Hi Marta, a group of municipal housing companies is putting out a framework tender, and I want us in it. They have thousands of small lawns between their blocks, up to 600 m² each, and they want a small battery robotic mower that stays inside a boundary wire. Expect 4,000 a year. Caretakers will look after it: they carry it from garden to garden in one hand, and they must be able to change the blade and tyres with ordinary hand tools.

It has to pass 400 mm gaps, go under benches at 260 mm, and stay within 500 mm long and 8 kg. Cutting height should cover at least 30 to 60 mm. Slopes go to 40%, both ways up. It should run 2.5 hours on a charge at 50 W average. It lives outside, so IPX4. The tender calls for the robotic mower safety standard, EN 50636-2-107, and wants the blade stopped within 2 seconds of pressing stop or lifting the mower. Their charging stations are already in the ground: 29.4 V, 2 A, two sprung contacts 56 mm apart that press up under the nose, 85 mm above the ground and about 12 mm behind its front edge.

The lowest bid that meets the list wins, so aim for a works cost of 300 euros. We have our machine shop, sheet metal, welding and the assembly hall. Outside we can get castings, forgings, plastics and rubber of any kind, springs, plating, painting, circuit boards and cable sets, and the usual catalogue parts.

The designer's answer:

## What the lawns ask for

Four things load this machine: the slope, the blade, rough handling and water. I plan on 7 kg, or 69 N. On a 40% slope the pull is 69 × 0.37 = 26 N. I add about 10 N for rolling in grass.

The station fixes the battery voltage: 29.4 V / 4.2 V is seven lithium cells in series, 25.9 V nominal. Two strings of 2.5 Ah 18650 cells would give 25.9 × 5 / 50 W = 2.6 h, and too little once aged. Cells of 3.5 Ah cost more and give 25.9 × 7 / 50 W = 3.6 h, or 2.9 h at 80%. One string would last half that.

The charge switch sits above the pack, where a small transistor may reach about 120 °C in 45 °C air. I choose one for 60 V with 25 mΩ, or 40 mΩ hot. It loses 2² × 0.04 = 0.16 W, and at 60 °C per watt that warms it by 10 °C.

## Four wheels that all stay on the ground

Two driven rear wheels steer by their difference in speed, and casters follow at the front. Two casters fixed to the body would take weight off a driven wheel on every hump. One central caster avoids that, but with a third of the weight on it the mower tips sideways about a line only 119 × 2/3 = 79 mm to the side of its centre of mass. I put two casters 192 mm apart on a beam that rolls about a lengthwise pin. At ±6° one caster can stand 192 × sin 6° = 20 mm above the other. Dogs round the pin stop the roll there, and the tipping line then lies 111 mm out.

The pin is 15 mm stainless steel with a 10 mm bore, so the beam's leads pass through it with their plugs on. A rubber boot covers the joint.

Each caster hangs on one bent 6.35 mm stainless rod, free to drop 10 mm when the mower is lifted. A magnet then leaves its Hall switch and the drives stop. At the nose this needs no separate lift mechanism.

## One moulded body, no floating shell

A steel plate chassis of 340 × 240 × 1.5 mm weighs 0.96 kg before it has a housing, which uses up the mass margin. A tub in PA6-GF30 is chassis, housing and handles in one. The handles are 15 mm deep channels along its sides. With the whole weight at mid-span, 69 N × 130 mm / 8 over a section modulus of about 236 mm³ gives 5 MPa.

A floating outer shell would sense collisions directly. With 10 mm of movement and a 3 mm wall it would be 300 mm wide over the 274 mm wheels, so it fits. It loses on cost: another large moulding, its suspension and sensors. I sense obstacles from the wheel motors' currents.

Lid and cover plate are ASA, which stands sunlight. Eight screws come up through hollow towers into blind holes in the lid and pull it onto a sponge cord, squeezed by 1.3 mm.

## Torque at the rear wheels

At 62 mm radius, 36 N of pull needs 36 × 0.062 / 2 = 1.1 Nm per wheel. A bought 32 mm brushless motor with a 72:1 planetary gear gives 0.038 × 72 × 0.73 = 2.0 Nm rated and 4.2 Nm peak. Both at peak would push 135 N, twice the mower's weight, so the tyres slip first. Motor speed of 4,600 rpm gives 64 rpm at the wheel, or 25 m/min.

The gearmotors lie opposed on the axle in a trough of the tub, 8 mm apart at their cable outlets. Their own bearings carry the wheels, whose middles lie 20 mm outside the flange's seat. The battery stands 3 mm above them, which keeps it low and puts about two thirds of the weight on the driven wheels.

A 10 mm hexagon drives each acetal rim. Eight keys hold the EPDM tyre, which has 16 lugs, 6 mm high.

## A blade behind a comb

A 160 mm blade at 25 m/min sweeps 4 m² a minute, or 600 m² in 150 minutes without overlap. Small swinging knives are gentler on an obstacle, but they wear quickly and multiply the spares. I choose a four-pointed star of 1.9 mm stainless spring steel, held by four screws from below. It strikes harder, so the guard and the stop matter more. The guard's skirt ends in a comb with gaps of about 10 mm. Tips 34 mm above the lawn would leave the blade 9 mm below them at its lowest setting, so they end at 22 mm, 3 mm under it. Behind the blade the tub's trough is 33 mm up, and a row of twelve teeth under it reaches the same depth.

Such long teeth can bend inward. With 5% strain at break and a mean depth of 5 mm, a tooth's tip moves about 2/3 × 0.05 × 38.5² / 5 = 10 mm before it snaps. A 180 mm blade would pass the comb by less than 4 mm; at 160 mm the gap is nearly 14 mm.

The motor drives the blade directly: 0.14 Nm at 4,000 rpm is 59 W.

## Moving only the motor to set the height

Raising the whole body means linking four wheels, and a motorised lift costs a fourth drive. Here the blade motor sits in an aluminium cup that slides in an acetal sleeve, and an M8 screw moves it. The cup also carries the motor's heat down to the blade's draught. The screw turns with a 4 mm key from below: 45 mm of travel in 36 turns. That is slow, but at a lead angle of 3.2° the thread holds itself at rest, since friction of only 0.1 holds up to 5.7°. Whether it creeps under the blade's vibration is to be tested; if it does, the screw's head needs a detent.

The screw pulls 46 mm off the cup's axis, so a short guide would jam. With friction of 0.2, jamming sets in when 2 × 0.2 × 46 / length reaches 1. The 15 mm collar in the tub's floor alone gives 1.2. The sleeve bears over about 40 mm at the lowest setting and gives 0.46. With 0.2 mm of play, the blade's tip moves 0.2 / 40 × 80 = 0.4 mm.

## How 4,000 a year are made

Moulds pay at this volume, so the body, guard, beam shells, wheel rims and discs are injection moulded, with 1° of draft on walls and 0.6° on ribs. The tub needs side slides for the motor seats and the neck. The cup is die-cast, then turned where it slides; the sleeve and the caster rims are moulded with stock and bored, since these fits are closer than I would trust to moulding. The beam pin, swivel bushes, blade hub and height screw are turned. The blade is laser-cut and ground, which saves a blanking die. The charging contacts, 8,000 a year, are stamped.

Motors, pack, stop switch, bearings, seals and plugs are bought.

## Leads, assembly and service

The blade motor's leads hang in a loop that takes up the 45 mm of travel, and the lid's leads have a loop so that it can be laid aside.

Gearmotors go into the tub first, then sleeve, cup and height screw, then pin, boot and beam. Battery, main board and lid follow. Hub, guard, blade and wheels come last, so the wearing parts come off first. A rear wheel is held by one M5 screw behind a snap-on disc. A caster wheel needs a new push-on clip each time.

## Check against the brief

- Gaps of 400 mm: met. 274 mm over the wheels, 348 mm with both casters swung outward.
- Length 500 mm: met. 420 mm, or 454 mm with the casters turned forward in reverse.
- Height 260 mm: met, 230 mm.
- Mass 8 kg: met, 7 kg.
- Cutting height 30 to 60 mm: met, 25 to 70 mm.
- 600 m²: to be tested. Without overlap the blade sweeps 0.16 × 25 × 216 = 864 m² on a new pack's charge and 0.16 × 25 × 174 = 696 m² on an aged one's; real coverage is to be tested.
- 2.5 hours at 50 W: met, 3.6 h new and 2.9 h at 80%. The diode in the charging line leaves the pack a little short of full; a tenth less would still give 3.3 h and 2.6 h. How far short it stops must be measured before the aged figure counts.
- 40% slope: torque is met, with 1.1 Nm per wheel against 2.0 Nm rated, or 2.2 Nm against 4.2 Nm peak if one wheel briefly takes it all; grip is missed on hard ground and to be tested on lawns. Backing up with the nose downhill, I estimate 35% on hard ground, and beyond that the lugs must bite. The tyres need softer rubber or sharper lugs, chosen by climbing tests, and may wear faster.
- Blade stop in 2 s: to be tested; estimated at under 1.3 s by shorting the windings. That goes for the stop button and a lifted nose; for a lifted tail it isn't shown, and needs the roller's switch named below.
- EN 50636-2-107: missed so far. Only the casters have lift switches; a lifted tail must be read from the wheel currents. The tail needs a hinged roller with a lift switch of its own; its hinge, its spring and the switch's sealing have to be worked out. The comb and the row under the trough reach below the blade at every setting, but will touch humps sooner than shorter teeth. The whole machine is then to be tested.
- IPX4: to be tested. The body is sealed; the beam is only drained, so its board is varnished after soldering, with the plugs masked.
- Boundary wire: to be tested. Two bought coils under the beam, 118 mm apart, read it.
- Station: met. Contacts are 56 mm apart with their undersides at 84.7 mm, and flat from about 8 to 16 mm behind the front edge, where the station presses at 12 mm.
- One-hand carrying and hand tools: met. One handle bears the 7 kg at 5 MPa, where damp PA6-GF30 breaks at about 100 MPa. Hex keys undo the blade's four M4 screws and a rear wheel's M5 screw, and pliers pull a caster's clip.
- 300 euros: not costed. A parts list with suppliers' prices, including the tail roller and brakes, is needed before you bid. Current sensing instead of a shell, hand-set height and passive casters keep the cost down.

Two more weak spots remain. Holding still on a slope is missed: there is no mechanical brake, so a parked mower can creep. Standing askew, one wheel holds more than half the pull, so each gearmotor needs a spring-applied brake for all of it, 26 × 0.062 = 1.6 Nm at the wheel, and a wider axle to make room, within the 348 mm of the swung casters. Caster to comb is under 3 mm at full roll, and about 2 mm when the mower is lifted as well. These gaps, and the one from the blade to a bent tooth, are estimates to be tested.

The model that follows has no tail roller, no brakes with their wider axle and no better tyres yet. The first two hold up its release; the tyres must be settled before you bid.

design.py (build123d, millimetres) builds the pieces and their assembly, and ends with product, the parts list, where each made piece names the folder of its shop programs. Its other words: bodies: what moves as one, the first standing still; joins: how the copies of a body hold; joints: a tree, each at 0 in the pose drawn; holds_by: the pair that keeps a setting, or hand, or load; lifted: off the floor for this move; stops: copies that meet at the end of a range; couples: gears, screws, belts and cables; rolls: how it runs on the floor; cables: drawn only; order: each copy with the way it comes from, and how far; show: about six seconds of the product at work; along: threaded on before the wire is fixed; yearly: how many are made in a year; spec: the ratings, loads, sizes and flows of such a product; turn: leaves its place by turning; drives: what moves each axis; tools: tool points with their payload. Part 1 of 3:

FILE: design.py
"""Boundary-wire robotic lawn mower. x runs forward from the rear axle, y to its left, z up from the lawn."""
import functools
import math

from build123d import *


# Mouldings. A plan lists the corners of its left half from front to rear: x, y, radius.
WALL, BEAM_WALL, SKIN = 3.5, 3.0, 2.5  # walls of the body, the beam and small features
DRAFT, RIB_DRAFT = 1.0, 0.6  # degrees
SLOPE, RIB_SLOPE = math.tan(math.radians(DRAFT)), math.tan(math.radians(RIB_DRAFT))
PILOT = {2.9: 2.4, 3.5: 2.8, 4.2: 3.4}  # cored holes for thread-forming screws
CLEAR = {2.9: 3.2, 3.5: 4.0, 4.2: 4.6}

# Wheels
WHEEL_R, WHEEL_Y, TYRE_W, TYRE_R, DISC_R = 62, 119, 36, 56, 46
LUGS, LUG_W = 16, 5
CASTER_R, CASTER_W, CASTER_TYRE_R, CASTER_DISC_R = 41, 30, 38, 34
KNOBS, KNOB_W = 16, 4.5
BADGE_R = 23
KEYS, KEY_W, KEY_H, WEB_Z = 8, 3, 1.5, -11  # the rims' ribs, the keys that drive the tyre, and the web's inner face
HOOKS, HOOK_W, HOOK_T, HOOK_INSET, BARB = 4, 8, 1.5, 6.2, 1  # the discs' snap hooks
AXLE_HEX, AXLE_SHOULDER, AXLE_END, HUB_END = 10, -15, 1.5, 5  # from the tyre's middle

# Tub
BODY_PLAN = [(272, 28, 30), (255, 103, 9), (222, 103, 9), (216, 66, 8), (120, 68, 12), (81, 119, 12), (-60, 116, 12), (-68, 0, 400)]
RAIL_PLAN = BODY_PLAN[:2] + [(222, 103, 60), (81, 119, 60)] + BODY_PLAN[6:]
GRIP_HOLE = [(219.7, 89, 3), (93, 103.5, 2), (120, 68, 12), (216, 66, 8)]
FLANK_EDGE, FLANK_LEAN = 5, 8
SEAM_Z, SEAM_GAP, BAND_Z, FLOOR_Z, WALL_INSET = 163.5, 1.0, 148.5, 111, 5.3
GASKET_W, GASKET_H, GASKET_INSET, GASKET_Z, GASKET_SQUEEZE, TONGUE_INSET = 3.5, 5, 2.8, 158, 1.3, 1.9  # sponge cord in the rim's groove, under the lid's tongue
ARCH_X, ARCH_R = 5, 71
SHELF_Z = WHEEL_R + ARCH_R
TROUGH_REAR, TROUGH_FRONT, TROUGH_Y, TROUGH_Z = -21.3, 48, 90, 33
PAD_Y, GEAR_D, GEAR_L, FLANGE_T, FLANGE_PCD = 99, 32, 88, 3, 49  # size 32 planetary gearmotor
OUTLET_D, OUTLET_L = 12, 7  # its cable's outlet, narrow enough to pass the bore with the cable folded back
TOWER_Z, TOWER_BORE, TOWER_HOLE, LID_BOSS_D = 172, 9, 5, 10  # lid screw towers
LID_SCREWS = [(-42, 94), (68, 90), (196, 47), (239, 78)]
GUARD_SCREWS, BREATHER, BREATHER_D = [(84, 62), (226, 18)], (-38, 30), 8
FRONT_RIB_X, FLOOR_RIB_Y, NECK_RIB_Y, CRADLE_Y, CRADLE_H = 211, 24, 14, 48, 28
TAIL_TEETH, TAIL_TEETH_X, TAIL_TEETH_PITCH = 12, (24, 28), 15.4  # a row under the trough, behind the blade, as deep as the guard's comb

# Lid and cover plate
LID_Z, STEP_Z, STEP_INSET, ROOF_DROP = SEAM_Z + SEAM_GAP, 180.5, 4, 5
TONGUE_Z = GASKET_Z + GASKET_H - GASKET_SQUEEZE
COVER_PLAN = [(318, 0, 55), (308, 31, 16), (290, 46, 4), (277, 104, 20), (224, 106, 10), (218, 67, 13), (122, 69, 22), (84, 120, 14), (-60, 117, 14), (-82, 0, 400)]
CREST_X, CREST_Z, REAR_R, FRONT_R, TAIL_Z, TAIL_R, COVER_EDGE = 38, 213.5, 150, 1200, 189.5, 10, 4.5
COVER_SCREWS, COVER_BOSS, COVER_BOSS_D, ROOF_RIBS = [(-12, 88), (100, 60), (243, 55)], 14, 9, [(16, 10), (84, 10), (229.7, 9)]
KEYPAD_PLAN, KEYPAD_TOP, KEYPAD_Z, FILM_T = [(220, 41, 14), (101, 41, 14)], 225, 224, 0.2
STOP_X, STOP_D, STOP_TOP = 181, 41, 229.5
STOP_WELL_D, STOP_FLOOR, STOP_SKIRT_Z, STOP_TRAVEL, PLUNGER_D, SWITCH_HEAD = 43, 217, 222.5, 2, 8, 2.5
NOTCH_Y, NOTCH_W = 28, 4  # four notches drain the keypad's rim; the front two go down to the floor of the stop cap's well, as the mouths of its gutters
STUD_X, STUD_Y, STUD_WINDOW = 210.5, 5, (8, 22)
KEY_SPOTS, LAMP_SPOTS = [(127, 24), (149, 24)], [(126, 0), (146, 7), (146, -7)]
BOSS_SEAL, TOWER_SEAL, SWITCH_SEAL = (7, 1.2), (7.4, 1.25), (15.8, 1.2)  # seats of O-rings: diameter and depth; the towers' grip theirs
KEY_HOLE, LAMP_HOLE, STUD_HOLE = 14, 4, 3.2  # under the film
BUZZER_X, BUZZER_HOLE = 136, 12  # the film over this hole rings near the buzzer's 4 kHz and passes the sound on
KEYBOARD_X, KEYBOARD_SIZE, KEYBOARD_TOP, KEYBOARD_SCREWS = 132, (47, 66), 214.3, [(113, 27), (138, 15)]

# Guard
SKIRT_PLAN = [(271, 8, 7), (230, 39, 90), (205, 122, 18), (20, 122, 9)]
COLLAR_PLAN = [(263, 9, 7), (219, 42, 12), (216, 59, 7), (118, 61, 14), (87, 103, 12), (20, 103, 9)]
TOOTH_Z, SKIRT_Z, EAVE_Z, DECK_Z, RIDGE_Y, GUARD_ARCH = 22, 60.5, 77, 96, 62, 66
TOOTH_X, TOOTH_PITCH, TOOTH_W, END_TOOTH = 71.5, 15.7, 5.5, (70.5, 8)
TOOTH_T, TOOTH_RIB = 3.3, (2.2, 3.5)  # the rib behind a tooth
SCALE_TOOTH, SCALE_Z, SCALE_STEP = 12, range(25, 71, 5), 0.7  # the rib of this tooth is stepped, and the cutting height is read there at the blade's tip
SLOTS, SLOT_W, SLOT_Y = [(91, 115), (107, 133), (123, 148), (140, 162), (157, 175), (175, 188), (194, 201)], 5.5, (112, 77)
BLISTER_X, BLISTER_SIZE, BLISTER_Z = 125, (37, 142), 106

# Cutter, drawn at its highest
BLADE_X, BLADE_D, BLADE_Z, BLADE_T, HEIGHT_TRAVEL = 141, 160, 70, 1.9, 45
BLADE_ROOT, BLADE_KNEE, BLADE_TIP, BEVEL, BEVEL_LAND = 19, (55, 17), 6, 22, 0.2
BLADE_PCD, HUB_D, HUB_FLANGE, HUB_NECK, HUB_H = 28, 37, 8, 22, 16.5
HUB_PILOT, HUB_SEAT, HUB_SET_Z, HUB_SCREW_HOLE = 14, 3, 12, 4.5
MOTOR_D, MOTOR_L, MOTOR_PCD, SPINDLE_D, SEAL_D = 57, 66, 38, 8, 16  # 57 mm brushless motor
MOTOR_SEAL, GUIDE_SEAL = (49.5, 53.5, 1.2), (75, 3.3)  # seats of O-rings: diameters and depth
CUP_D, CUP_Z, CUP_H, CUP_FLOOR, CUP_SKIRT, CUP_SNOUT, CUP_WALL = 64.8, 94, 93, 4, 7, 5, 3
LUG_D, LUG_WEB, LUG_H = 14, 7, 12
CUP_LAND, CUP_RELIEF = CUP_H - LUG_H - 1.5, 0.4  # the cup is turned up to here; beside the lug it stays as cast, and smaller
GUIDE_BORE, GUIDE_D, GUIDE_FOOT_D, GUIDE_FLANGE, GUIDE_PCD, GUIDE_T, GUIDE_LEAD = 65, 70.4, 72, 77, 90, 3.5, 1  # the cup slides in it with 0.2 of play
GUIDE_FOOT, GUIDE_TOP = CUP_Z - CUP_SKIRT + 1 - FLOOR_Z, CUP_Z + CUP_H - HEIGHT_TRAVEL - FLOOR_Z  # it bears over 40 at the lowest setting, and 54 from a third of the way up
WIPER, WELL_SEAL = (-21, 68.9, 3), (-12, 68.9, 3.3)  # grooves in the guide: place, root diameter and width
WELL_D, WELL_Z, WELL_WALL = 71.1, 126, 3
LEAD_OFFSET, LEAD_D, LEAD_PITCH, LEAD_JOURNAL, LEAD_HEAD, LEAD_KEY = 46, 8, 1.25, 9.9, (14, 10), 4
LEAD_SEAL, LEAD_RELIEF, LEAD_SOCKET = (4, 7.6, 2), (6.3, 3), (4, 5.5)
LEAD_CLIP = (WELL_Z - FLOOR_Z + 0.3, 8, 1.1)  # groove for a DIN 6799 clip
TIP_D, TIP_PITCH, TIP_L, TIP_RELIEF, TIP_PIN = 5, 0.8, 9, (3.9, 1.2), (3.9, 6)  # M5 for the lock nut, then a pin that stands in the lid
LEAD_X, LEAD_TOP = BLADE_X - LEAD_OFFSET, CUP_Z + CUP_H - FLOOR_Z  # behind the cup, so that its play dips the blade's front
LEAD_SHOULDER, LEAD_END = LEAD_TOP - LUG_H - HEIGHT_TRAVEL, LEAD_TOP + TIP_L + TIP_PIN[1]
STEADY_D, STEADY_Z = 10, FLOOR_Z + LEAD_TOP + TIP_L + 0.5  # the lid's boss for that pin

# Front beam and casters
BEAM_PLAN = [(346, 0, 110), (343, 26, 12), (331, 39, 12), (325, 75, 150), (312, 113, 7), (269, 113, 7), (283, 70, 120), (289, 38, 10), (297, 25, 6)]
BEAM_Z, BEAM_SEAM, BEAM_TOP, BEAM_CREST_X, BEAM_CROWN, BEAM_DIP, BEAM_DIP_Y = 107, 149, 167, 288, 240, 2, 36
PIVOT_Z, NECK_D, BOOT_D, BOOT_X, BOOT_CUFF, BOOT_FOLD = 129, 32, 41, (267, 296), 9.5, 2.7
PIN_D, PIN_BORE, PIN_X, BEAM_ROLL, BOOT_GRIP = 15, 10, (258, 320), 6, 30.5  # the bore passes the leads with their plugs on
PIN_GROOVES, PIN_GROOVE, BUSH_CLIP = (261, 316.3), (12, 1.35), (10, 1.25)  # for DIN 6799 clips
PIN_SEAL, DRAIN_X, DRAIN_D, CONTACT_DRAIN = (266, 12.6, 2), (306, 329), 4, (5.1, 2)  # the beam drains at every low point
NECK_SPLIT, NECK_THRUST, DOG_L, WEB_X, WEB_Y, PIVOT_SEAT = 280, 282, 4.5, 313.5, 13.5, 16.95
SWIVEL_X, SWIVEL_Y, TRAIL, ROD_D, ROD_BEND, ROD_KNEE, ROD_OFFSET = 301, 96, 37, 6.35, 8, 85, 26
ROD_TOP, ROD_END, SWIVEL_Z, LIFT_DROP = 162.5, 9.5, (94, 126), 10
SWIVEL_BORE, BUSH_ROOT, BUSH_D, BUSH_BORE, BUSH_FLANGE = 12.7, 12.5, 11.85, 6.5, (15, 1.5)  # the bush tapers with its drafted bore
BUSH_GROOVE, BUSH_L = (SWIVEL_Z[1] - SWIVEL_Z[0] + over for over in (0.2, 3))
R4_D, R4_W, SPACER_L = 15.875, 4.98, 6.35  # R4 ball bearings
R4_Z, R4_SEAT = (WEB_Z, WEB_Z + R4_W + SPACER_L), R4_D - 0.08
CROSS_PIN, SHIM_T, MAGNET_H = (2, 10), 1, 4  # spring pins through the rod seat its magnet and its wheel
DROP_PIN_Z, WHEEL_PIN_Z = SWIVEL_Z[0] + BUSH_L + LIFT_DROP + CROSS_PIN[0] / 2, R4_Z[0] - SHIM_T - CROSS_PIN[0] / 2
COIL_X, COIL_Y, COIL_POD_D, COIL_POD_Z = 305, 59, 22, 86
CONTACT_Y, CONTACT_X, CONTACT_Z, CONTACT_POD_X, CONTACT_W, CONTACT_T = 28, (314, 342), 85.5, 336, 8, 0.76
CONTACT_SCREW_X, CONTACT_TAB, CONTACT_TOP, CONTACT_BENDS = 326, 6.3, 118, (2.3, 3.4)  # tab for a 6.3 mm Faston (DIN 46244)
BEAM_SCREWS, SENSOR_Z, HALL_Y = [(310, 76), (308, 44)], 141, 84.8  # a Hall switch lies beside each caster's magnet until that drops
SENSOR_PLAN = [(325, 28, 4), (315.5, 87.5, 4), (287, 87.5, 3), (294, 42, 4), (303, 27, 4)]

# Battery and main board
PACK_X, PACK_Z, PACK_SIZE = 10, 81, (38, 132, 70)  # 7S2P of 18650 cells
STRAP_X, STRAP_W, STRAP_T, STRAP_Z = (-35, 63), 30, 1.52, 153
BOARD_X, BOARD_Z, BOARD_SIZE, BOARD_T = 12, 162, (114, 148), 1.6
BOARD_SCREWS = [(-39, 68), (63, 68), (63, 22)]

FOOT = (Align.CENTER, Align.CENTER, Align.MIN)
HEAD = (Align.CENTER, Align.CENTER, Align.MAX)
SIDES = (1, -1)


def pairs(spots):
    """Each spot on the left, and its twin on the right."""
    return [(x, side * y) for x, y in spots for side in SIDES]


def ring_of(x, pcd, count, start=0):
    turns = [math.radians(start + 360 * k / count) for k in range(count)]
    return [(x + pcd / 2 * math.cos(t), pcd / 2 * math.sin(t)) for t in turns]


def whole(half):
    """All corners of a symmetric plan, anticlockwise."""
    return half + [(x, -y, r) for x, y, r in reversed(half) if y]


def outline(corners, z=0, inset=0, deepest=0, lean=0):
    """Straights and corner radii at height z, moved in by inset; lean moves the tub's two flanks in further."""
    points = [Vector(x, y, z) for x, y, _ in corners]
    ways = [(b - a).normalized() for a, b in zip(points, points[1:] + points[:1])]
    moves = [inset + lean * (k in (FLANK_EDGE, len(corners) - 2 - FLANK_EDGE)) for k in range(len(corners))]
    arcs = []
    for k, (point, corner) in enumerate(zip(points, corners)):
        before, after = ways[k - 1], ways[k]
        sine = before.cross(after).Z
        hand = math.copysign(1, sine)
        radius = max(corner[2], deepest + 1) - inset if hand > 0 else corner[2] + inset
        centre = point + (after * (moves[k - 1] + hand * radius) - before * (moves[k] + hand * radius)) / sine
        a, b = (Vector(w.Y, -w.X) * hand for w in (before, after))
        arcs.append([centre + w * radius for w in (a, (a + b).normalized(), b)])
    edges = []
    for arc, following in zip(arcs, arcs[1:] + arcs[:1]):
        edges += [Edge.make_three_point_arc(*arc), Edge.make_line(arc[2], following[0])]
    return Wire(edges)


def stack(corners, *levels):
    """A drafted body lofted through levels of a plan: (z, inset) or (z, inset, lean)."""
    deepest = max(level[1] for level in levels)
    return Solid.make_loft([outline(corners, z, inset, deepest, *lean) for z, inset, *lean in levels], ruled=True)


def drafted(corners, wide_z, narrow_z, inset=0, slope=SLOPE):
    """A plan that narrows by its draft from one height to another."""
    return stack(corners, (wide_z, inset), (narrow_z, inset + abs(narrow_z - wide_z) * slope))


def oblong(x0, x1, y0, y1, r):
    return [(x1, y1, r), (x0, y1, r), (x0, y0, r), (x1, y0, r)]


def peg(d, root_z, tip_z, slope=RIB_SLOPE):
    """A boss or core pin, d across at its tip."""
    height = abs(tip_z - root_z)
    seat = Plane((0, 0, root_z), x_dir=(1, 0, 0), z_dir=(0, 0, tip_z - root_z))
    return Solid.make_cone(d / 2 + height * slope, d / 2, height, seat) if slope else Solid.make_cylinder(d / 2, height, seat)


def bore(d, mouth_z, end_z, lead=0.5, slope=0):
    """A hole with a lead-in chamfer at its mouth; a long cored one narrows by its slope."""
    way, end_r = math.copysign(1, end_z - mouth_z), d / 2 - abs(end_z - mouth_z) * slope
    section = [(0, mouth_z - way), (d / 2 + lead, mouth_z - way), (d / 2 + lead, mouth_z), (d / 2, mouth_z + way * lead), (end_r, end_z), (0, end_z)]
    return Solid.revolve(Face(Wire.make_polygon([(r, 0, z) for r, z in section])), 360, Axis.Z)


def rib(x0, x1, y0, y1, root_z, tip_z):
    """A drafted rib or core blade, given at its tip."""
    grow = abs(tip_z - root_z) * RIB_SLOPE
    rims = [Wire.make_polygon([(x0 - g, y0 - g, z), (x1 + g, y0 - g, z), (x1 + g, y1 + g, z), (x0 - g, y1 + g, z)]) for g, z in ((grow, root_z), (0, tip_z))]
    return Solid.make_loft(rims, ruled=True)


def sector(radius, angle, z0, z1):
    """A wedge about z, centred on x."""
    wedge = Solid.make_cylinder(radius, z1 - z0, Plane((0, 0, z0)), angle)
    return wedge.rotate(Axis.Z, -angle / 2)


def axle_frame(side, y=0):
    """z runs outward along the rear axle, x forward."""
    return Location(Plane((0, side * y, WHEEL_R), x_dir=(1, 0, 0), z_dir=(0, side, 0)))


PIVOT = Location(Plane((0, 0, PIVOT_Z), x_dir=(0, 1, 0), z_dir=(1, 0, 0)))  # z runs forward along the beam's pin


# ---------------------------------------------------------------- tub
def wheel_arch(wall=0):
    """The room over the rear wheels; it opens outward for the side cores."""
    rims = []
    for y, radius in ((-130, ARCH_R + 1.5), (0, ARCH_R), (130, ARCH_R + 1.5)):
        r = radius + wall
        crown, nose = Vector(ARCH_X, y, WHEEL_R + r), Vector(ARCH_X + r, y, WHEEL_R)
        corners = [crown, (-100, y, WHEEL_R + r), (-100, y, 0), (ARCH_X + r, y, 0), nose]
        arc = Edge.make_three_point_arc(nose, (ARCH_X + r * math.sqrt(0.5), y, WHEEL_R + r * math.sqrt(0.5)), crown)
        rims.append(Wire([*(Edge.make_line(a, b) for a, b in zip(corners, corners[1:])), arc]))
    return Solid.make_loft(rims, ruled=True)


@functools.cache
def tub_body(wall=0):
    """The tub's outer form, or with a wall the room in it."""
    top, floor = SEAM_Z + 2 * wall, FLOOR_Z + wall
    inset = lambda z: WALL_INSET + wall + (SEAM_Z - z) * SLOPE
    shelf = SHELF_Z + 8
    lean = (shelf - TROUGH_Z) * RIB_SLOPE
    with BuildPart() as trough:
        with BuildSketch(Plane.XZ) as side:
            rear, knee = TROUGH_REAR + wall, shelf - 15 + wall / 3
            Polygon((rear - 12, shelf), (rear + 0.15, knee), (rear + lean, TROUGH_Z + wall), (TROUGH_FRONT - wall - 5, TROUGH_Z + wall), (TROUGH_FRONT - wall, shelf), align=None)
            fillet(side.vertices().sort_by_distance((rear, knee))[0], 12 + wall)
            fillet(side.vertices().group_by(Axis.Y)[0].sort_by(Axis.X)[-1], 14 - wall)
            fillet(side.vertices().group_by(Axis.Y)[0].sort_by(Axis.X)[0], 10 - wall)
        extrude(amount=TROUGH_Y + 5, both=True)
        with BuildSketch(Plane.YZ):
            half = TROUGH_Y - wall
            Polygon((-half, shelf + 1), (-half + lean, TROUGH_Z - 1), (half - lean, TROUGH_Z - 1), (half, shelf + 1), align=None)
        extrude(amount=60, both=True, mode=Mode.INTERSECT)
    with BuildPart() as body:
        add(stack(whole(BODY_PLAN), (top, inset(top)), (BAND_Z, inset(BAND_Z)), (floor, inset(floor), FLANK_LEAN * (BAND_Z - floor) / (BAND_Z - FLOOR_Z))))
        add(wheel_arch(wall), mode=Mode.SUBTRACT)
        add(trough.part)
    return body.part


def neck_notch():
    """The gap in the rim's skirt over the neck; it widens forward for the front core."""
    rims = [Wire.make_polygon([(x, -y, 100), (x, y, 100), (x, y, top), (x, -y, top)]) for x, y, top in ((264.7, NECK_D / 2 + 2.5, GASKET_Z - SKIN - 0.1), (330, NECK_D / 2 + 4, GASKET_Z - SKIN + 1))]
    return Solid.make_loft(rims, ruled=True)


def tub_band():
    """The rim that runs on as two carrying handles, cored out from below."""
    holes = [GRIP_HOLE, [(x, -y, r) for x, y, r in reversed(GRIP_HOLE)]]
    with BuildPart() as channel:
        add(drafted(whole(RAIL_PLAN), BAND_Z - 1, SEAM_Z - WALL, SKIN, RIB_SLOPE))
        add([drafted(hole, SEAM_Z, BAND_Z - 2, -SKIN - 0.2, RIB_SLOPE) for hole in holes], mode=Mode.SUBTRACT)
        add(drafted(whole(BODY_PLAN), SEAM_Z, GASKET_Z - SKIN, -1.3), mode=Mode.SUBTRACT)  # floor of the gasket's groove
    with BuildPart() as band:
        add(drafted(whole(RAIL_PLAN), SEAM_Z, BAND_Z))
        add([drafted(hole, BAND_Z - 1, SEAM_Z + 1, -0.3) for hole in holes], mode=Mode.SUBTRACT)
        add(channel.part, mode=Mode.SUBTRACT)
        add(neck_notch(), mode=Mode.SUBTRACT)
    return band.part


def gasket_groove():
    """A little narrower than the cord, which stays in it by itself."""
    plan, half = whole(BODY_PLAN), GASKET_W / 2 - 0.1
    with BuildPart() as channel:
        add(drafted(plan, SEAM_Z + 1, GASKET_Z, GASKET_INSET - half))
        add(drafted(plan, GASKET_Z - 1, SEAM_Z + 2, GASKET_INSET + half - 0.1), mode=Mode.SUBTRACT)
    return channel.part


def posts():
    """The board's and the strap's posts: place, height, and depth of the screw's hole."""
    return [(spot, BOARD_Z, 9) for spot in pairs(BOARD_SCREWS)] + [((x, 0), STRAP_Z, 9) for x in STRAP_X]


def tub_fittings():
    """Towers, posts, ribs and the cutter's well: all that stands in the tub."""
    pack_rear, pack_front, pack_end = PACK_X - PACK_SIZE[0] / 2 - 0.5, PACK_X + PACK_SIZE[0] / 2 + 0.5, PACK_SIZE[1] / 2 + 0.5
    with BuildPart() as fittings:
        with Locations(*pairs(LID_SCREWS)):
            add(peg(TOWER_BORE + 4.4, FLOOR_Z, TOWER_Z))
        add([Pos(spot) * peg(7.5, FLOOR_Z, top) for spot, top, _ in posts()])
        with Locations(*pairs(GUARD_SCREWS), *ring_of(BLADE_X, GUIDE_PCD, 3)):
            add(peg(8, FLOOR_Z, FLOOR_Z + 13.5))
        with Locations((BLADE_X, 0)):
            add([peg(WELL_D + 2 * WELL_WALL, FLOOR_Z, WELL_Z), peg(GUIDE_SEAL[0] + 2 * SKIN, FLOOR_Z, FLOOR_Z + GUIDE_SEAL[1] + SKIN)])
        with Locations((LEAD_X, 0)):
            add(peg(16, FLOOR_Z, WELL_Z))
        cradle = [rib(TROUGH_REAR, TROUGH_FRONT, -1, 1, TROUGH_Z, PACK_Z), rib(TROUGH_REAR, pack_rear, -0.6, 0.6, PACK_Z - 1, PACK_Z + CRADLE_H)]
        for side in SIDES:
            y, end = side * CRADLE_Y, side * (pack_end + 0.6)
            cradle += [rib(GEAR_D / 2 + 1.5, TROUGH_FRONT, y - 1, y + 1, TROUGH_Z, PACK_Z), rib(pack_front, TROUGH_FRONT, y - 0.6, y + 0.6, PACK_Z - 1, PACK_Z + CRADLE_H)]
            cradle.append(rib(GEAR_D / 2 + 1.5, TROUGH_FRONT, end - 0.6, end + 0.6, TROUGH_Z, PACK_Z + CRADLE_H))
        add(cradle)
        cross_ribs = [rib(x - 0.9, x + 0.9, -100, 100, FLOOR_Z, FLOOR_Z + 12) for x in (LEAD_X, BLADE_X, FRONT_RIB_X)]
        long_ribs = [rib(70, FRONT_RIB_X, y - 0.9, y + 0.9, FLOOR_Z, FLOOR_Z + 11) for y in (-FLOOR_RIB_Y, FLOOR_RIB_Y)]
        add(cross_ribs + long_ribs + [rib(238, 270, y - 0.9, y + 0.9, FLOOR_Z, PIVOT_Z + 16) for y in (-NECK_RIB_Y, NECK_RIB_Y)])
        with BuildPart(mode=Mode.INTERSECT):
            add(tub_body(WALL / 2))
            with Locations((100, 0, SEAM_Z)):
                Box(400, 300, 30, align=FOOT)
    return fittings.part


def motor_pad():
    """The seat of a gearmotor's flange, along z from the tub's middle."""
    with BuildPart() as pad:
        add(peg(GEAR_D + 6.8, TROUGH_Y - 2, PAD_Y))
        with PolarLocations(FLANGE_PCD / 2, 3):
            add(peg(9, TROUGH_Y - 2, PAD_Y))
            add(rib(-6, 0, -1.5, 1.5, TROUGH_Y - 2, PAD_Y - 1))
    return pad.part


def motor_bores():
    with BuildPart() as bores:
        add(peg(GEAR_D + 0.2, PAD_Y, TROUGH_Y - 6))
        add(bore(GEAR_D + 2.4, PAD_Y, PAD_Y - 2.1, 0.3))
        with PolarLocations(FLANGE_PCD / 2, 3):
            add(bore(PILOT[4.2], PAD_Y, PAD_Y - 11))
    return bores.part


def tub_neck():
    """The pin's boss, and round it the boot's seat with two dogs that stop the beam."""
    root = BODY_PLAN[0][0] - WALL_INSET - 2
    with BuildPart() as neck:
        add(peg(NECK_D, root, NECK_SPLIT + DOG_L))
        add(peg(NECK_D - 2 * SKIN, NECK_SPLIT + DOG_L + 1, root), mode=Mode.SUBTRACT)
        with Locations(Rot(Z=90), Rot(Z=-90)):
            add(sector(NECK_D, 90 + BEAM_ROLL, NECK_SPLIT, NECK_SPLIT + DOG_L + 1), mode=Mode.SUBTRACT)
        add(peg(PIN_D + 6.5, root, NECK_THRUST))
    return neck.part


def make_tub():
    with BuildPart() as tub:
        add(tub_band())
        add(tub_body())
        add(drafted(whole(BODY_PLAN), SEAM_Z - 1, SEAM_Z + 4, WALL_INSET + 0.6))  # dam inside the gasket
        add([tub_body(WALL), gasket_groove()], mode=Mode.SUBTRACT)
        add(tub_fittings())
        with GridLocations(0, TAIL_TEETH_PITCH, 1, TAIL_TEETH):
            add(rib(*TAIL_TEETH_X, -TOOTH_W / 2, TOOTH_W / 2, TROUGH_Z + 1, TOOTH_Z))
        with Locations(*[axle_frame(side) for side in SIDES]):
            add(motor_pad())
            add(motor_bores(), mode=Mode.SUBTRACT)
        with Locations(PIVOT):
            add(tub_neck())
            add(bore(PIN_D - 0.08, NECK_THRUST, PIN_X[0]), mode=Mode.SUBTRACT)
        with Locations(*pairs(LID_SCREWS)):
            add([peg(TOWER_BORE, FLOOR_Z - 1, TOWER_Z - WALL), peg(TOWER_HOLE, FLOOR_Z, TOWER_Z + 1, 0)], mode=Mode.SUBTRACT)
            add(peg(TOWER_SEAL[0], TOWER_Z + 1, TOWER_Z - TOWER_SEAL[1]), mode=Mode.SUBTRACT)
        add([Pos(spot) * core for spot, top, deep in posts() for core in (peg(3.6, FLOOR_Z - 1, top - deep - SKIN), bore(PILOT[3.5], top, top - deep))], mode=Mode.SUBTRACT)
        with Locations(BREATHER):
            add(peg(BREATHER_D, SHELF_Z - 1, SHELF_Z + 5, 0), mode=Mode.SUBTRACT)
        with Locations(*pairs(GUARD_SCREWS), *ring_of(BLADE_X, GUIDE_PCD, 3)):
            add(bore(PILOT[4.2], FLOOR_Z, FLOOR_Z + 11), mode=Mode.SUBTRACT)
        with Locations((BLADE_X, 0)):
            add([peg(WELL_D, FLOOR_Z - 1, WELL_Z + 1), bore(GUIDE_SEAL[0], FLOOR_Z, FLOOR_Z + GUIDE_SEAL[1], 0.3)], mode=Mode.SUBTRACT)
        with Locations((LEAD_X, 0)):
            add(bore(LEAD_JOURNAL + 0.2, FLOOR_Z, WELL_Z + 1), mode=Mode.SUBTRACT)
    return tub.part


def make_lid_gasket():
    with BuildPart() as gasket:
        with BuildSketch():
            add(Face(outline(whole(BODY_PLAN), 0, GASKET_INSET - GASKET_W / 2)))
            add(Face(outline(whole(BODY_PLAN), 0, GASKET_INSET + GASKET_W / 2)), mode=Mode.SUBTRACT)
        extrude(amount=GASKET_H)
    return gasket.part


# ---------------------------------------------------------------- lid, cover plate, keypad
def crown_z(x):
    """Height of the cover plate's top."""
    radius = FRONT_R if x > CREST_X else REAR_R
    return max(CREST_Z - radius + math.sqrt(radius**2 - (x - CREST_X) ** 2), TAIL_Z if x < 0 else 0)


def under_crown(drop=0):
    """All that lies under the cover plate's side profile, lowered by drop."""
    centre = Vector(CREST_X, CREST_Z - REAR_R)
    rise = TAIL_Z + TAIL_R - centre.Y
    hollow = centre + (-math.sqrt((REAR_R + TAIL_R) ** 2 - rise**2), rise)
    meet, tail, crest, nose = centre + (hollow - centre) * REAR_R / (REAR_R + TAIL_R), (hollow.X, TAIL_Z), (CREST_X, CREST_Z), (400, crown_z(400))
    with BuildPart() as form:
        with BuildSketch(Plane.XZ.shift_origin((0, 0, -drop))):
            with BuildLine():
                Polyline(nose, (400, 100), (-160, 100), (-160, TAIL_Z), tail)
                RadiusArc(tail, meet, -TAIL_R)
                RadiusArc(meet, crest, REAR_R)
                RadiusArc(crest, nose, FRONT_R)
            make_face()
        extrude(amount=200, both=True)
    return form.part


@functools.cache
def lid_body(wall=0):
    """The lid's outer form, or with a wall the room in it."""
    plan = whole(BODY_PLAN)
    with BuildPart() as body:
        add(drafted(plan, STEP_Z - 4, CREST_Z, STEP_INSET + wall))
        add(under_crown(ROOF_DROP + wall), mode=Mode.INTERSECT)
        if wall:
            add(drafted(plan, TONGUE_Z - 1, STEP_Z - wall, wall))
        else:
            add([stack(plan, (LID_Z, 0), (STEP_Z - 1, 0.3), (STEP_Z, 1.3)), drafted(plan, LID_Z + 1, TONGUE_Z, TONGUE_INSET)])
        add(drafted(whole(KEYPAD_PLAN), STEP_Z + 5, KEYPAD_Z - wall if wall else KEYPAD_TOP, wall - 0.3))
    return body.part


def cover_boss_z(x):
    return round(crown_z(x)) - COVER_BOSS


def gutters(wall=0, floor=0):
    """Under the film, from the stop cap's well to the two front notches; with a wall and a floor, the troughs that they lie in."""
    run, half = Vector(KEYPAD_PLAN[0][0] - STOP_X, NOTCH_Y), NOTCH_W / 2 + wall
    gutter = rib(STOP_WELL_D / 2 - 1, run.length + NOTCH_W, -half, half, KEYPAD_TOP + 1, STOP_FLOOR - floor)
    return [Pos(STOP_X, 0) * Rot(Z=side * math.degrees(math.atan2(run.Y, run.X))) * gutter for side in SIDES]


def make_lid():
    with BuildPart() as inside:
        with Locations(*pairs(LID_SCREWS)):
            add(peg(LID_BOSS_D, CREST_Z, TOWER_Z))
        for x, y in pairs(COVER_SCREWS):
            with Locations((x, y)):
                add(peg(COVER_BOSS_D + 5, CREST_Z, cover_boss_z(x) - WALL))
        with Locations((STOP_X, 0)):
            add(peg(STOP_WELL_D + 2 * SKIN, KEYPAD_Z, STOP_FLOOR - WALL))
        add(gutters(SKIN, WALL))
        with Locations((LEAD_X, 0)):
            add(peg(STEADY_D, CREST_Z, STEADY_Z))
        with Locations(*pairs(KEYBOARD_SCREWS)):
            add(peg(6.2, KEYPAD_Z, KEYBOARD_TOP))
        add([rib(x - 0.7, x + 0.7, -125, 125, CREST_Z, crown_z(x) - ROOF_DROP - deep) for x, deep in ROOF_RIBS])
        add(lid_body(WALL / 2), mode=Mode.INTERSECT)
    with BuildPart() as lid:
        add(lid_body())
        add(drafted(whole(KEYPAD_PLAN), KEYPAD_TOP + 1, KEYPAD_Z, 1.6), mode=Mode.SUBTRACT)  # bed of the film
        add(lid_body(WALL), mode=Mode.SUBTRACT)
        add(inside.part)
        for x, y in pairs(LID_SCREWS):
            with Locations((x, y)):
                add(bore(PILOT[4.2] + 0.1, TOWER_Z, max(crown_z(x) - ROOF_DROP - WALL - 0.5, TOWER_Z + 10.6), slope=RIB_SLOPE), mode=Mode.SUBTRACT)
        for x, y in pairs(COVER_SCREWS):
            with Locations((x, y)):
                add([peg(COVER_BOSS_D + 0.5, CREST_Z, cover_boss_z(x)), peg(CLEAR[3.5], CREST_Z, cover_boss_z(x) - WALL - 1, 0)], mode=Mode.SUBTRACT)
                add(peg(BOSS_SEAL[0], cover_boss_z(x) + 1, cover_boss_z(x) - BOSS_SEAL[1]), mode=Mode.SUBTRACT)
        with Locations((STOP_X, 0)):
            add([peg(STOP_WELL_D, KEYPAD_TOP, STOP_FLOOR), peg(12.2, STOP_FLOOR, STOP_FLOOR - WALL - 1, 0)], mode=Mode.SUBTRACT)
            add(peg(SWITCH_SEAL[0], STOP_FLOOR + 1, STOP_FLOOR - SWITCH_SEAL[1]), mode=Mode.SUBTRACT)
        add(gutters(), mode=Mode.SUBTRACT)
        with Locations(*pairs([(KEYPAD_PLAN[1][0], NOTCH_Y)])):
            add(rib(-WALL, WALL, -NOTCH_W / 2, NOTCH_W / 2, KEYPAD_TOP + 1, KEYPAD_Z), mode=Mode.SUBTRACT)
        with Locations((LEAD_X, 0)):
            add(bore(TIP_PIN[0] + 0.8, STEADY_Z, FLOOR_Z + LEAD_END + 1, 1.5, RIB_SLOPE), mode=Mode.SUBTRACT)  # steadies the height screw against the key
        with Locations(*pairs(KEYBOARD_SCREWS)):
            add(bore(PILOT[2.9], KEYBOARD_TOP, KEYBOARD_TOP + 8.4, 0.3), mode=Mode.SUBTRACT)
        with BuildSketch(Plane.XY.offset(KEYPAD_Z)):
            with Locations(*pairs(KEY_SPOTS)):
                Circle(KEY_HOLE / 2)
            with Locations(*LAMP_SPOTS):
                Circle(LAMP_HOLE / 2)
            with Locations((BUZZER_X, 0)):
                Circle(BUZZER_HOLE / 2)
            with Locations(*pairs([(STUD_X, STUD_Y)])):
                Circle(STUD_HOLE / 2)
        extrude(amount=-WALL, mode=Mode.SUBTRACT)
    return lid.part


def keypad_opening():
    return drafted(whole(KEYPAD_PLAN), STEP_Z + 5, KEYPAD_TOP, -0.7)


def make_cover_plate():
    plan, low = whole(COVER_PLAN), crown_z(320) - 8
    with BuildPart() as hollow:
        add(drafted(plan, low - 1, CREST_Z, 1.9, RIB_SLOPE))
        add(under_crown(WALL), mode=Mode.INTERSECT)
        for x, y in pairs(COVER_SCREWS):
            with Locations((x, y)):
                add(peg(COVER_BOSS_D, CREST_Z, cover_boss_z(x)), mode=Mode.SUBTRACT)
    with BuildPart() as cover:
        add(drafted(plan, low, CREST_Z + 1, -0.2, RIB_SLOPE))
        add(under_crown(), mode=Mode.INTERSECT)
        fillet([edge for edge in cover.edges() if edge.bounding_box().min.Z > low + 1 and edge.length < 300 and not (abs(edge.center().Y) < 1 and edge.length > 100)], 1.2)
        add(under_crown(COVER_EDGE), mode=Mode.SUBTRACT)
        add(hollow.part, mode=Mode.SUBTRACT)
        add(keypad_opening(), mode=Mode.SUBTRACT)
        for x, y in pairs(COVER_SCREWS):
            with Locations((x, y)):
                add(peg(COVER_BOSS_D - 0.1, crown_z(x) - 2, cover_boss_z(x)))
                add(bore(PILOT[3.5] + 0.1, cover_boss_z(x), cover_boss_z(x) + 11.2, slope=RIB_SLOPE), mode=Mode.SUBTRACT)
    return cover.part


def make_keypad_film():
    with BuildPart() as film:
        with BuildSketch():
            add(Face(outline(whole(KEYPAD_PLAN), 0, 1.9)))
            with Locations((STOP_X, 0)):
                Circle(STOP_WELL_D / 2 + 0.4, mode=Mode.SUBTRACT)
            with Locations((STUD_X, 0)):
                RectangleRounded(*STUD_WINDOW, 2.5, mode=Mode.SUBTRACT)
        extrude(amount=FILM_T)
    return film.part


def make_stop_cap():
    """Its boss stops on the switch's head, with the skirt still well above the floor."""
    r, skirt, boss = STOP_D / 2, STOP_SKIRT_Z - STOP_TOP, STOP_FLOOR + SWITCH_HEAD + STOP_TRAVEL - STOP_TOP
    with BuildPart() as cap:
        with BuildSketch(Plane.XZ) as section:
            with BuildLine():
                Polyline((0, 0), (0, -2.6), (r - 2.2, -2.6), (r - 1.9, skirt), (r, skirt), (r - 0.2, -0.6))
                TangentArc((0, 0), (r - 0.2, -0.6), tangent=(1, 0))
            make_face()
            fillet(section.vertices().sort_by_distance((r, 0))[0], 2.5)
        revolve(axis=Axis.Z)
        add(peg(PLUNGER_D + 3.6, -2, boss))
        add(bore(PLUNGER_D + 0.2, boss, -2.6, slope=RIB_SLOPE), mode=Mode.SUBTRACT)
    return cap.part


# ---------------------------------------------------------------- guard
@functools.cache
def guard_body(wall=0):
    """The guard's outer form, or with a wall the room under it."""
    skirt, collar = whole(SKIRT_PLAN), whole(COLLAR_PLAN)
    pitch = (DECK_Z - EAVE_Z) / (SKIRT_PLAN[-1][1] - RIDGE_Y)
    sag, bottom = wall * math.hypot(1, pitch), SKIRT_Z - bool(wall)
    with BuildPart() as body:
        with BuildSketch(Plane.YZ):
            eave = (135, DECK_Z - sag - pitch * (135 - RIDGE_Y))
            Polygon((-135, SKIRT_Z - 2), (135, SKIRT_Z - 2), eave, (RIDGE_Y, DECK_Z - sag), (-RIDGE_Y, DECK_Z - sag), (-eave[0], eave[1]), align=None)
        extrude(amount=300, dir=(1, 0, 0))
        add(drafted(whole([(95, 104, 22), (20, 104, 9)]), EAVE_Z - 3, DECK_Z + 1, wall * 1.3 - 21, 0.87) & Solid.make_box(200, 300, DECK_Z - sag - 0.5, Plane((0, -150, 0))))
        add(stack(skirt, (bottom, wall), (EAVE_Z - 0.5 - wall / 6, wall + 0.3), (DECK_Z + 2, wall * 1.06 + 6.5)), mode=Mode.INTERSECT)
        add(drafted(collar, EAVE_Z, FLOOR_Z - wall, wall))
        x, (length, width) = BLISTER_X, BLISTER_SIZE
        add(stack(oblong(x - length / 2, x + length / 2, -width / 2, width / 2, 12), (EAVE_Z, wall - 0.4), (BLISTER_Z - wall - 1.5, wall), (BLISTER_Z - wall, wall + 1.5)))
    return body.part


def comb_places():
    """The teeth stand at even steps along the skirt, from each rear corner to the nose; y points inward."""
    line = outline(whole(SKIRT_PLAN), SKIRT_Z, WALL / 2)
    start = line.param_at_point((TOOTH_X, SKIRT_PLAN[-1][1] - WALL / 2, SKIRT_Z)) * line.length
    run = start + SKIRT_PLAN[0][1] - 7
    count = round(run / TOOTH_PITCH)
    places = []
    for k in range(count + 1):
        along = (start - k * run / count) % line.length / line.length
        at, way = line.position_at(along), line.tangent_at(along)
        turn = math.degrees(math.atan2(way.Y, way.X))
        places += [Pos(at.X, at.Y) * Rot(Z=turn), Pos(at.X, -at.Y) * Rot(Z=180 - turn)] if k < count else [Pos(at.X, 0) * Rot(Z=90)]
    return places


def tooth(across):
    with BuildPart() as piece:
        for z, width in ((SKIRT_Z, across + 3.5), (SKIRT_Z - 1, across + 1), (SKIRT_Z - 3, across), (TOOTH_Z, across - 0.7)):
            with BuildSketch(Plane.XY.offset(z)):
                Rectangle(width, TOOTH_T - 2 * (SKIRT_Z - z) * RIB_SLOPE)
        loft(ruled=True)
    return piece.part


def tooth_rib():
    """It rises from behind a tooth's tip, and runs up the skirt to the roof."""
    width, deep = TOOTH_RIB
    with BuildPart() as piece:
        for z, reach in ((TOOTH_Z + 2, TOOTH_T / 2 - 0.6), (SKIRT_Z - 3, TOOTH_T / 2 + deep), (DECK_Z, TOOTH_T / 2 + deep + 0.6)):
            with BuildSketch(Plane.XY.offset(z)):
                Rectangle(width + 2 * (z - SKIRT_Z) * RIB_SLOPE, reach, align=(Align.CENTER, Align.MIN))
        loft(ruled=True)
    return piece.part


def scale_rib():
    """A rib with a step at each mark of the cutting height."""
    with BuildPart() as piece:
        for k, z in enumerate(SCALE_Z, 1):
            half = TOOTH_RIB[0] / 2 + (z - SKIRT_Z) * RIB_SLOPE
            add(rib(-half, half, 0, TOOTH_T / 2 + k * SCALE_STEP, DECK_Z if z == SCALE_Z[-1] else z + SCALE_Z.step, z))
    return piece.part


def make_guard():
    teeth = comb_places()
    scales = teeth[2 * SCALE_TOOTH - 2:2 * SCALE_TOOTH]
    with BuildPart() as ribs:
        with Locations(*[place for place in teeth if place not in scales]):
            add(tooth_rib())
        with Locations(*scales):
            add(scale_rib())
        add(guard_body(WALL / 3) + Solid.make_box(300, 300, SKIRT_Z, Plane((0, -150, 0))), mode=Mode.INTERSECT)
    with BuildPart() as guard:
        add(guard_body())
        add(guard_body(WALL), mode=Mode.SUBTRACT)
        with Locations(*teeth[2:]):
            add(tooth(TOOTH_W))
        with Locations(*pairs([(END_TOOTH[0], teeth[0].position.Y)])):
            add(tooth(END_TOOTH[1]))
        add(ribs.part)
        with BuildSketch(Plane.XZ):
            with Locations((0, WHEEL_R - 4)):
                Circle(GUARD_ARCH)
            Polygon((0, 0), (60, 0), (59, FLOOR_Z + 1), (0, FLOOR_Z + 1), align=None)
        extrude(amount=140, both=True, mode=Mode.SUBTRACT)
        with BuildSketch(Plane.XY.offset(SKIRT_Z + 8)):
            for low, high in SLOTS:
                for side in SIDES:
                    SlotCenterPoint(((low + high) / 2, side * sum(SLOT_Y) / 2), (high, side * SLOT_Y[1]), SLOT_W)
        extrude(amount=DECK_Z - SKIRT_Z - 8, taper=RIB_DRAFT, mode=Mode.SUBTRACT)
        with BuildSketch(Plane.XY.offset(FLOOR_Z)):
            with Locations((BLADE_X, 0)):
                Circle(GUIDE_PCD / 2 + 7)
            with Locations((LEAD_X, 0)):
                Circle(LEAD_HEAD[0] / 2 + 3)
            with Locations(*pairs(GUARD_SCREWS)):
                Circle(CLEAR[4.2] / 2)
            with Locations(*pairs(LID_SCREWS[1:3])):
                Circle(TOWER_BORE / 2 + 0.5)  # for the driver
        extrude(amount=-WALL, mode=Mode.SUBTRACT)
    return guard.part


# ---------------------------------------------------------------- front beam
def beam_crown(drop=0):
    """All that lies under the beam's crowned top, lowered by drop."""
    with BuildPart() as crown:
        with BuildSketch(Plane.XZ):
            with Locations((BEAM_CREST_X, BEAM_TOP - BEAM_CROWN)):
                Circle(BEAM_CROWN - drop)
            with Locations((BEAM_CREST_X + 20, BEAM_SEAM)):
                Rectangle(110, 60, mode=Mode.INTERSECT)
        extrude(amount=130, both=True)
    return crown.part


def beam_dip(drop=0):
    """What the lower middle of the beam's top leaves out."""
    r, y = BEAM_CROWN - drop, BEAM_DIP_Y + 0.4 * drop
    with BuildPart() as dip:
        with BuildSketch(Plane((BEAM_CREST_X, 0, BEAM_TOP - BEAM_CROWN), x_dir=(0, 1, 0), z_dir=(0, 0, -1))):
            Polygon((-y, r - BEAM_DIP), (y, r - BEAM_DIP), (y + 9, r + 4), (-y - 9, r + 4), align=None)
        revolve(axis=Axis((BEAM_CREST_X, 0, BEAM_TOP - BEAM_CROWN), (0, -1, 0)), revolution_arc=120)
    return dip.part


@functools.cache
def beam_body(wall=0):
    """The lower shell's outer form with its coil and contact pods, or with a wall the room in it."""
    floor = BEAM_Z + wall
    inset = wall + (BEAM_SEAM - floor) * SLOPE
    with BuildPart() as body:
        add(stack(whole(BEAM_PLAN), (BEAM_SEAM + 2 * wall, wall - 2 * wall * SLOPE), (floor + 1.2, inset), (floor, inset + 1.2)))
        with Locations(*pairs([(COIL_X, COIL_Y)])):
            add(peg(COIL_POD_D - 2 * wall, floor + 1, COIL_POD_Z + wall))
        for side in SIDES:
            y = side * CONTACT_Y
            add(drafted(oblong(CONTACT_X[0] + 3, CONTACT_POD_X, y - 6.5, y + 6.5, 4), floor + 1, CONTACT_Z + wall, wall))
        add(drafted(oblong(CONTACT_X[0] + 6, CONTACT_X[1] - 4, -CONTACT_Y + 3, CONTACT_Y - 3, 5), floor + 1, BEAM_Z - 10 + wall, wall))
    return body.part


def beam_neck():
    """The rear bush's boss, and round it the boot's seat with notches for the tub's dogs."""
    root = BEAM_PLAN[-1][0] + 1.5
    with BuildPart() as neck:
        add(peg(NECK_D, root, NECK_SPLIT + 1))
        add(peg(NECK_D - 2 * SKIN, NECK_SPLIT, root), mode=Mode.SUBTRACT)
        with Locations(Rot(Z=0), Rot(Z=180)):
            add(sector(NECK_D, 90 + BEAM_ROLL, NECK_SPLIT, NECK_SPLIT + DOG_L + 1), mode=Mode.SUBTRACT)
        add(peg(PIN_D + 7.5, root, NECK_THRUST + 1.2))
    return neck.part


def make_beam_base():
    plan = whole(BEAM_PLAN)
    with BuildPart() as base:
        add(beam_body())
        add(drafted(plan, BEAM_SEAM - 1, BEAM_SEAM + 2.5, 1.6))  # lap under the upper shell
        add(beam_body(BEAM_WALL), mode=Mode.SUBTRACT)
        with Locations(*pairs([(SWIVEL_X, SWIVEL_Y)])):
            add([peg(17.5, BEAM_Z + 1, SWIVEL_Z[0]), peg(17, BEAM_Z + 1, SWIVEL_Z[1])])
            add(bore(SWIVEL_BORE, *SWIVEL_Z, slope=RIB_SLOPE), mode=Mode.SUBTRACT)
        with Locations(*pairs(BEAM_SCREWS)):
            add(peg(11.6, BEAM_Z + 1, SENSOR_Z))
            add([peg(7.6, BEAM_Z - 1, SENSOR_Z - SKIN), peg(CLEAR[3.5], BEAM_Z, SENSOR_Z + 1, 0)], mode=Mode.SUBTRACT)
        with Locations(*pairs([(CONTACT_SCREW_X, CONTACT_Y)])):
            add(peg(7.4, CONTACT_Z + 1, CONTACT_Z + 11.5))
            add(bore(PILOT[2.9], CONTACT_Z, CONTACT_Z + 9.5, 0.3), mode=Mode.SUBTRACT)
        with BuildSketch(Plane.XY.offset(BEAM_Z)):
            with Locations(*pairs([(CONTACT_X[0] + CONTACT_T / 2, CONTACT_Y)])):
                Rectangle(1.2, CONTACT_TAB + 0.5)
        extrude(amount=BEAM_WALL, mode=Mode.SUBTRACT)
        with Locations(*[(x, 0) for x in DRAIN_X], *pairs([(COIL_X, COIL_Y)])):
            add(peg(DRAIN_D, CONTACT_Z, BEAM_Z + BEAM_WALL + 1, 0), mode=Mode.SUBTRACT)
        with Locations(*pairs([(COIL_X, COIL_Y)])), Locations((0, 0, COIL_POD_Z + BEAM_WALL)):
            Box(COIL_POD_D - 2 * BEAM_WALL - 0.6, DRAIN_D + 1, 1, align=HEAD, mode=Mode.SUBTRACT)  # gutter under the coil
        with Locations(*pairs([(CONTACT_SCREW_X + side * CONTACT_DRAIN[0], CONTACT_Y) for side in SIDES])), Locations((0, 0, CONTACT_Z)):
            Box(CONTACT_DRAIN[1], 5, BEAM_WALL, align=FOOT, mode=Mode.SUBTRACT)
            Box(CONTACT_DRAIN[1], 2 * CONTACT_W, 1, align=FOOT, mode=Mode.SUBTRACT)  # gutter over the contact
        add(rib(WEB_X - 1.4, WEB_X + 1.4, -WEB_Y - 1, WEB_Y + 1, BEAM_Z + 1, SENSOR_Z))
        for y in (-WEB_Y, WEB_Y):
            add(rib(BEAM_PLAN[-1][0] + 2, WEB_X, y - 0.7, y + 0.7, BEAM_Z + 1, SENSOR_Z - 2))
        with Locations(PIVOT):
            add(beam_neck())
            add(bore(PIVOT_SEAT, NECK_THRUST + 1.2, WEB_X + 3), mode=Mode.SUBTRACT)
    return base.part

@functools.cache
def beam_top_body(wall=0):
    """The upper shell's outer form, or with a wall the room in it."""
    with BuildPart() as body:
        add(drafted(whole(BEAM_PLAN), BEAM_SEAM + 0.5 - wall, BEAM_TOP + 1, wall))
        add(beam_crown(wall), mode=Mode.INTERSECT)
        fillet(max(body.faces().filter_by(GeomType.CYLINDER), key=lambda face: face.area).edges(), 4 - wall)
        add(beam_dip(wall), mode=Mode.SUBTRACT)
    return body.part


def make_beam_top():
    with BuildPart() as bosses:
        with Locations(*pairs(BEAM_SCREWS)):
            add(peg(7, BEAM_TOP, SENSOR_TOP))
        with Locations(*pairs([(SWIVEL_X, SWIVEL_Y)])):
            add(peg(10, BEAM_TOP, ROD_TOP))  # the caster rod's end bears here
        add(beam_crown(BEAM_WALL - 0.4), mode=Mode.INTERSECT)
    with BuildPart() as top:
        add(beam_top_body())
        add([beam_top_body(BEAM_WALL), drafted(whole(BEAM_PLAN), BEAM_SEAM, BEAM_SEAM + 2.6, 1.5)], mode=Mode.SUBTRACT)
        add(bosses.part)
        with Locations(*pairs(BEAM_SCREWS)):
            add(bore(PILOT[3.5] + 0.1, SENSOR_TOP, BEAM_TOP - 4.5, slope=RIB_SLOPE), mode=Mode.SUBTRACT)
    return top.part


def boot_line(wall=0):
    """The boot's outside as radius and place along the pin: two cuffs and three ribs."""
    start, end = BOOT_X
    cuff = NECK_D / 2 + 2
    ribs = [(r, start + BOOT_CUFF + BOOT_FOLD * k) for k, r in enumerate((cuff, BOOT_D / 2) * 3 + (cuff,))]
    return [(r - wall, x - start) for r, x in [(cuff, start), *ribs, (cuff, end)]]


def make_boot():
    with BuildPart() as boot:
        with BuildSketch(Plane.XZ) as section:
            inner = boot_line(1.6)
            Polygon(*boot_line(), *inner[:1:-1], (inner[1][0], inner[1][1]), (BOOT_GRIP / 2, inner[1][1] - 1), (BOOT_GRIP / 2, 0), align=None)
            fillet(section.vertices().group_by(Axis.X)[-1], 0.9)
        revolve(axis=Axis.Z)
    return boot.part


def groove(r, z, root_d, width):
    """The four corners of a groove in a turned section."""
    return [(r, z), (root_d / 2, z), (root_d / 2, z + width), (r, z + width)]


def pin_grooves():
    """Place, root diameter and width."""
    return sorted([PIN_SEAL, *((x, *PIN_GROOVE) for x in PIN_GROOVES)])


def pin_profile():
    length, r = PIN_X[1] - PIN_X[0], PIN_D / 2
    grooves = [point for x, *size in pin_grooves() for point in groove(r, x - PIN_X[0], *size)]
    return [(PIN_BORE / 2 + 0.5, 0), (r - 0.5, 0), (r, 0.5), *grooves, (r, length - 0.5), (r - 0.5, length), (PIN_BORE / 2 + 0.5, length), (PIN_BORE / 2, length - 0.5), (PIN_BORE / 2, 0.5)]


def make_beam_pin():
    with BuildPart() as pin:
        with BuildSketch(Plane.XZ):
            Polygon(*pin_profile(), align=None)
        revolve(axis=Axis.Z)
    return pin.part


def make_swivel_bush():
    r, inner, (flange_d, flange_t) = BUSH_D / 2, BUSH_BORE / 2, BUSH_FLANGE
    with BuildPart() as bush:
        with BuildSketch(Plane.XZ):
            Polygon((inner + 0.5, -flange_t), (flange_d / 2, -flange_t), (flange_d / 2, 0), (BUSH_ROOT / 2, 0), *groove(r, BUSH_GROOVE, *BUSH_CLIP), (r, BUSH_L - 0.5), (r - 0.5, BUSH_L),
                    (inner + 0.5, BUSH_L), (inner, BUSH_L - 0.5), (inner, 0.5 - flange_t), align=None)
        revolve(axis=Axis.Z)
    return bush.part


def rod_corners(side):
    """Down the swivel, across to the wheel's inner side, back to the axle and out through the wheel."""
    y = -side * ROD_OFFSET
    return [Vector(p) for p in ((0, 0, ROD_TOP), (0, 0, ROD_KNEE), (-3, y, ROD_KNEE - 3), (-TRAIL, y, CASTER_R), (-TRAIL, side * ROD_END, CASTER_R))]


def rod_holes(side):
    """For the two spring pins; z runs along each."""
    return [Location(Plane((0, 0, DROP_PIN_Z), z_dir=(0, 1, 0))), Pos(-TRAIL, side * WHEEL_PIN_Z, CASTER_R)]


def caster_rod(side):
    with BuildPart() as rod:
        with BuildLine():
            FilletPolyline(*rod_corners(side), radius=ROD_BEND)
        with BuildSketch(Plane.XY.offset(ROD_TOP)):
            Circle(ROD_D / 2)
        sweep()
        chamfer([face.edge() for face in rod.faces().filter_by(GeomType.PLANE)], 0.5)
        with Locations(*rod_holes(side)):
            Cylinder(CROSS_PIN[0] / 2, CROSS_PIN[1], mode=Mode.SUBTRACT)
    return rod.part


def make_left_caster_rod():
    return caster_rod(1)


def make_right_caster_rod():
    return caster_rod(-1)


def make_charging_contact():
    """Drawn about its screw, with its upper face at z = 0. Its nose curls back to the pod, so that a knock is borne by both legs of an arch."""
    (rear, front), t, (bend, curl) = (x - CONTACT_SCREW_X for x in CONTACT_X), CONTACT_T, CONTACT_BENDS
    tab, nose = CONTACT_TOP - CONTACT_Z, front - t - curl
    with BuildPart() as contact:
        with BuildSketch(Plane.XZ) as section:
            with Locations((nose, curl)):
                Circle(curl + t)
                Circle(curl, mode=Mode.SUBTRACT)
                Rectangle(10, 10, align=(Align.MAX, Align.CENTER), mode=Mode.SUBTRACT)
            with Locations((nose, 2 * curl)):
                Rectangle(nose + CONTACT_SCREW_X - CONTACT_POD_X, t, align=(Align.MAX, Align.MIN))
            Polygon((rear, tab), (rear, -t), (nose, -t), (nose, 0), (rear + t, 0), (rear + t, tab), align=None)
            fillet(section.vertices().sort_by_distance((rear + t, 0))[0], bend)
            fillet(section.vertices().sort_by_distance((rear, -t))[0], bend + t)
        extrude(amount=CONTACT_W / 2, both=True)
        with Locations(*[(rear, side * (CONTACT_TAB / 2 + 1), BEAM_Z - CONTACT_Z - 0.3) for side in SIDES]):
            Box(4, 2, tab, align=FOOT, mode=Mode.SUBTRACT)
        Hole(CLEAR[2.9] / 2)
    return contact.part


# ---------------------------------------------------------------- wheels, drawn about the tyre's middle with z outward
def barrel_section(disc_r, width, flange_r):
    """A rim's barrel: a flange inboard, a mouth for the disc outboard."""
    r, inboard, mouth = disc_r - 2, -width / 2, width / 2 - 3.5
    inner = r - 2.6
    return [(inner + 0.2, inboard), (flange_r - 0.04, inboard), (flange_r, inboard + SKIN), (r, inboard + SKIN), (r - 0.3, mouth), (inner + 0.7, mouth), (inner + 0.2, mouth - 0.5), (inner - 0.1, WEB_Z + 1)]


def hook_windows(disc_r):
    """Between the ribs, the web's openings for the disc's hooks."""
    with BuildPart() as windows:
        with PolarLocations(disc_r - HOOK_INSET + 0.2, HOOKS, 180 / KEYS), Locations((0, 0, WEB_Z)):
            Box(HOOK_T + BARB + 0.5, HOOK_W + 1.2, WALL, align=(Align.MAX, Align.CENTER, Align.MIN))
    return windows.part


def make_rear_rim():
    web, inner = WEB_Z, DISC_R - 4
    with BuildPart() as rim:
        with BuildSketch(Plane.XZ):
            Polygon(*barrel_section(DISC_R, TYRE_W, DISC_R + 1), align=None)
            Polygon((0, AXLE_SHOULDER), (8.4, AXLE_SHOULDER), (8.5, web), (inner, web), (inner, web + WALL), (8.6, web + WALL), (8.4, HUB_END), (0, HUB_END), align=None)
        revolve(axis=Axis.Z)
        with PolarLocations(0, KEYS):
            add(rib(7.5, inner, -0.9, 0.9, web + 1, HUB_END - 1))
            add(rib(inner + 1, DISC_R - 2.3 + KEY_H, -KEY_W / 2, KEY_W / 2, -TYRE_W / 2 + 1, TYRE_W / 2 - 8))
        for z, across in ((AXLE_SHOULDER, AXLE_HEX + 1.2), (AXLE_SHOULDER + 0.6, AXLE_HEX + 0.4), (AXLE_END, AXLE_HEX + 0.05)):
            with BuildSketch(Plane.XY.offset(z)):
                RegularPolygon(across / 2, 6, major_radius=False)
        loft(ruled=True, mode=Mode.SUBTRACT)
        Hole(2.75)
        add(hook_windows(DISC_R), mode=Mode.SUBTRACT)
    return rim.part


def make_caster_rim():
    web, inner, (low, high) = WEB_Z, CASTER_DISC_R - 4, (R4_Z[0], R4_Z[1] + R4_W)
    with BuildPart() as rim:
        with BuildSketch(Plane.XZ):
            Polygon(*barrel_section(CASTER_DISC_R, CASTER_W, CASTER_DISC_R), align=None)
            Polygon((6.6, web), (inner, web), (inner, web + SKIN), (10.5, web + SKIN), (10.3, high), (6.8, high), align=None)
        revolve(axis=Axis.Z)
        with PolarLocations(0, KEYS):
            add(rib(9.5, inner, -0.75, 0.75, web + 1, high - 2))
        add([bore(R4_SEAT, low, low + R4_W), bore(R4_SEAT, high, high - R4_W), hook_windows(CASTER_DISC_R)], mode=Mode.SUBTRACT)
    return rim.part


def wheel_disc(r, width):
    """A dished disc with a sunk middle. Its skirt centres it in the rim; its hooks catch behind the web, and are let go from there."""
    face, seat, skirt, out, ledge = width / 2, width / 2 - 3.5, r - 4.6, r - HOOK_INSET, WEB_Z - 0.2
    with BuildPart() as hook:
        add(rib(out - HOOK_T, out, -HOOK_W / 2, HOOK_W / 2, face - 2, ledge - 3.5))
        with BuildSketch(Plane.XZ):
            Polygon((out - 0.2, ledge), (out - 0.2, ledge - 3.4), (out + BARB, ledge - 0.6), (out + BARB, ledge), align=None)
        extrude(amount=HOOK_W / 2 - 0.4, both=True)
    with BuildPart() as disc:
        with BuildSketch(Plane.XZ):
            Polygon((0, face - 1.2), (BADGE_R, face - 1.2), (BADGE_R + 1.5, face), (r - 1, face - 0.8), (r - 0.05, face - 1.6), (r, seat), (skirt, seat), (skirt - 0.2, seat - 3),
                    (skirt - 2, seat - 3), (skirt - 2.2, face - 2.9), (BADGE_R + 2.2, face - 2.4), (BADGE_R + 0.5, face - 3.5), (0, face - 3.5), align=None)
        revolve(axis=Axis.Z)
        with PolarLocations(0, HOOKS):
            add(hook.part)
    return disc.part
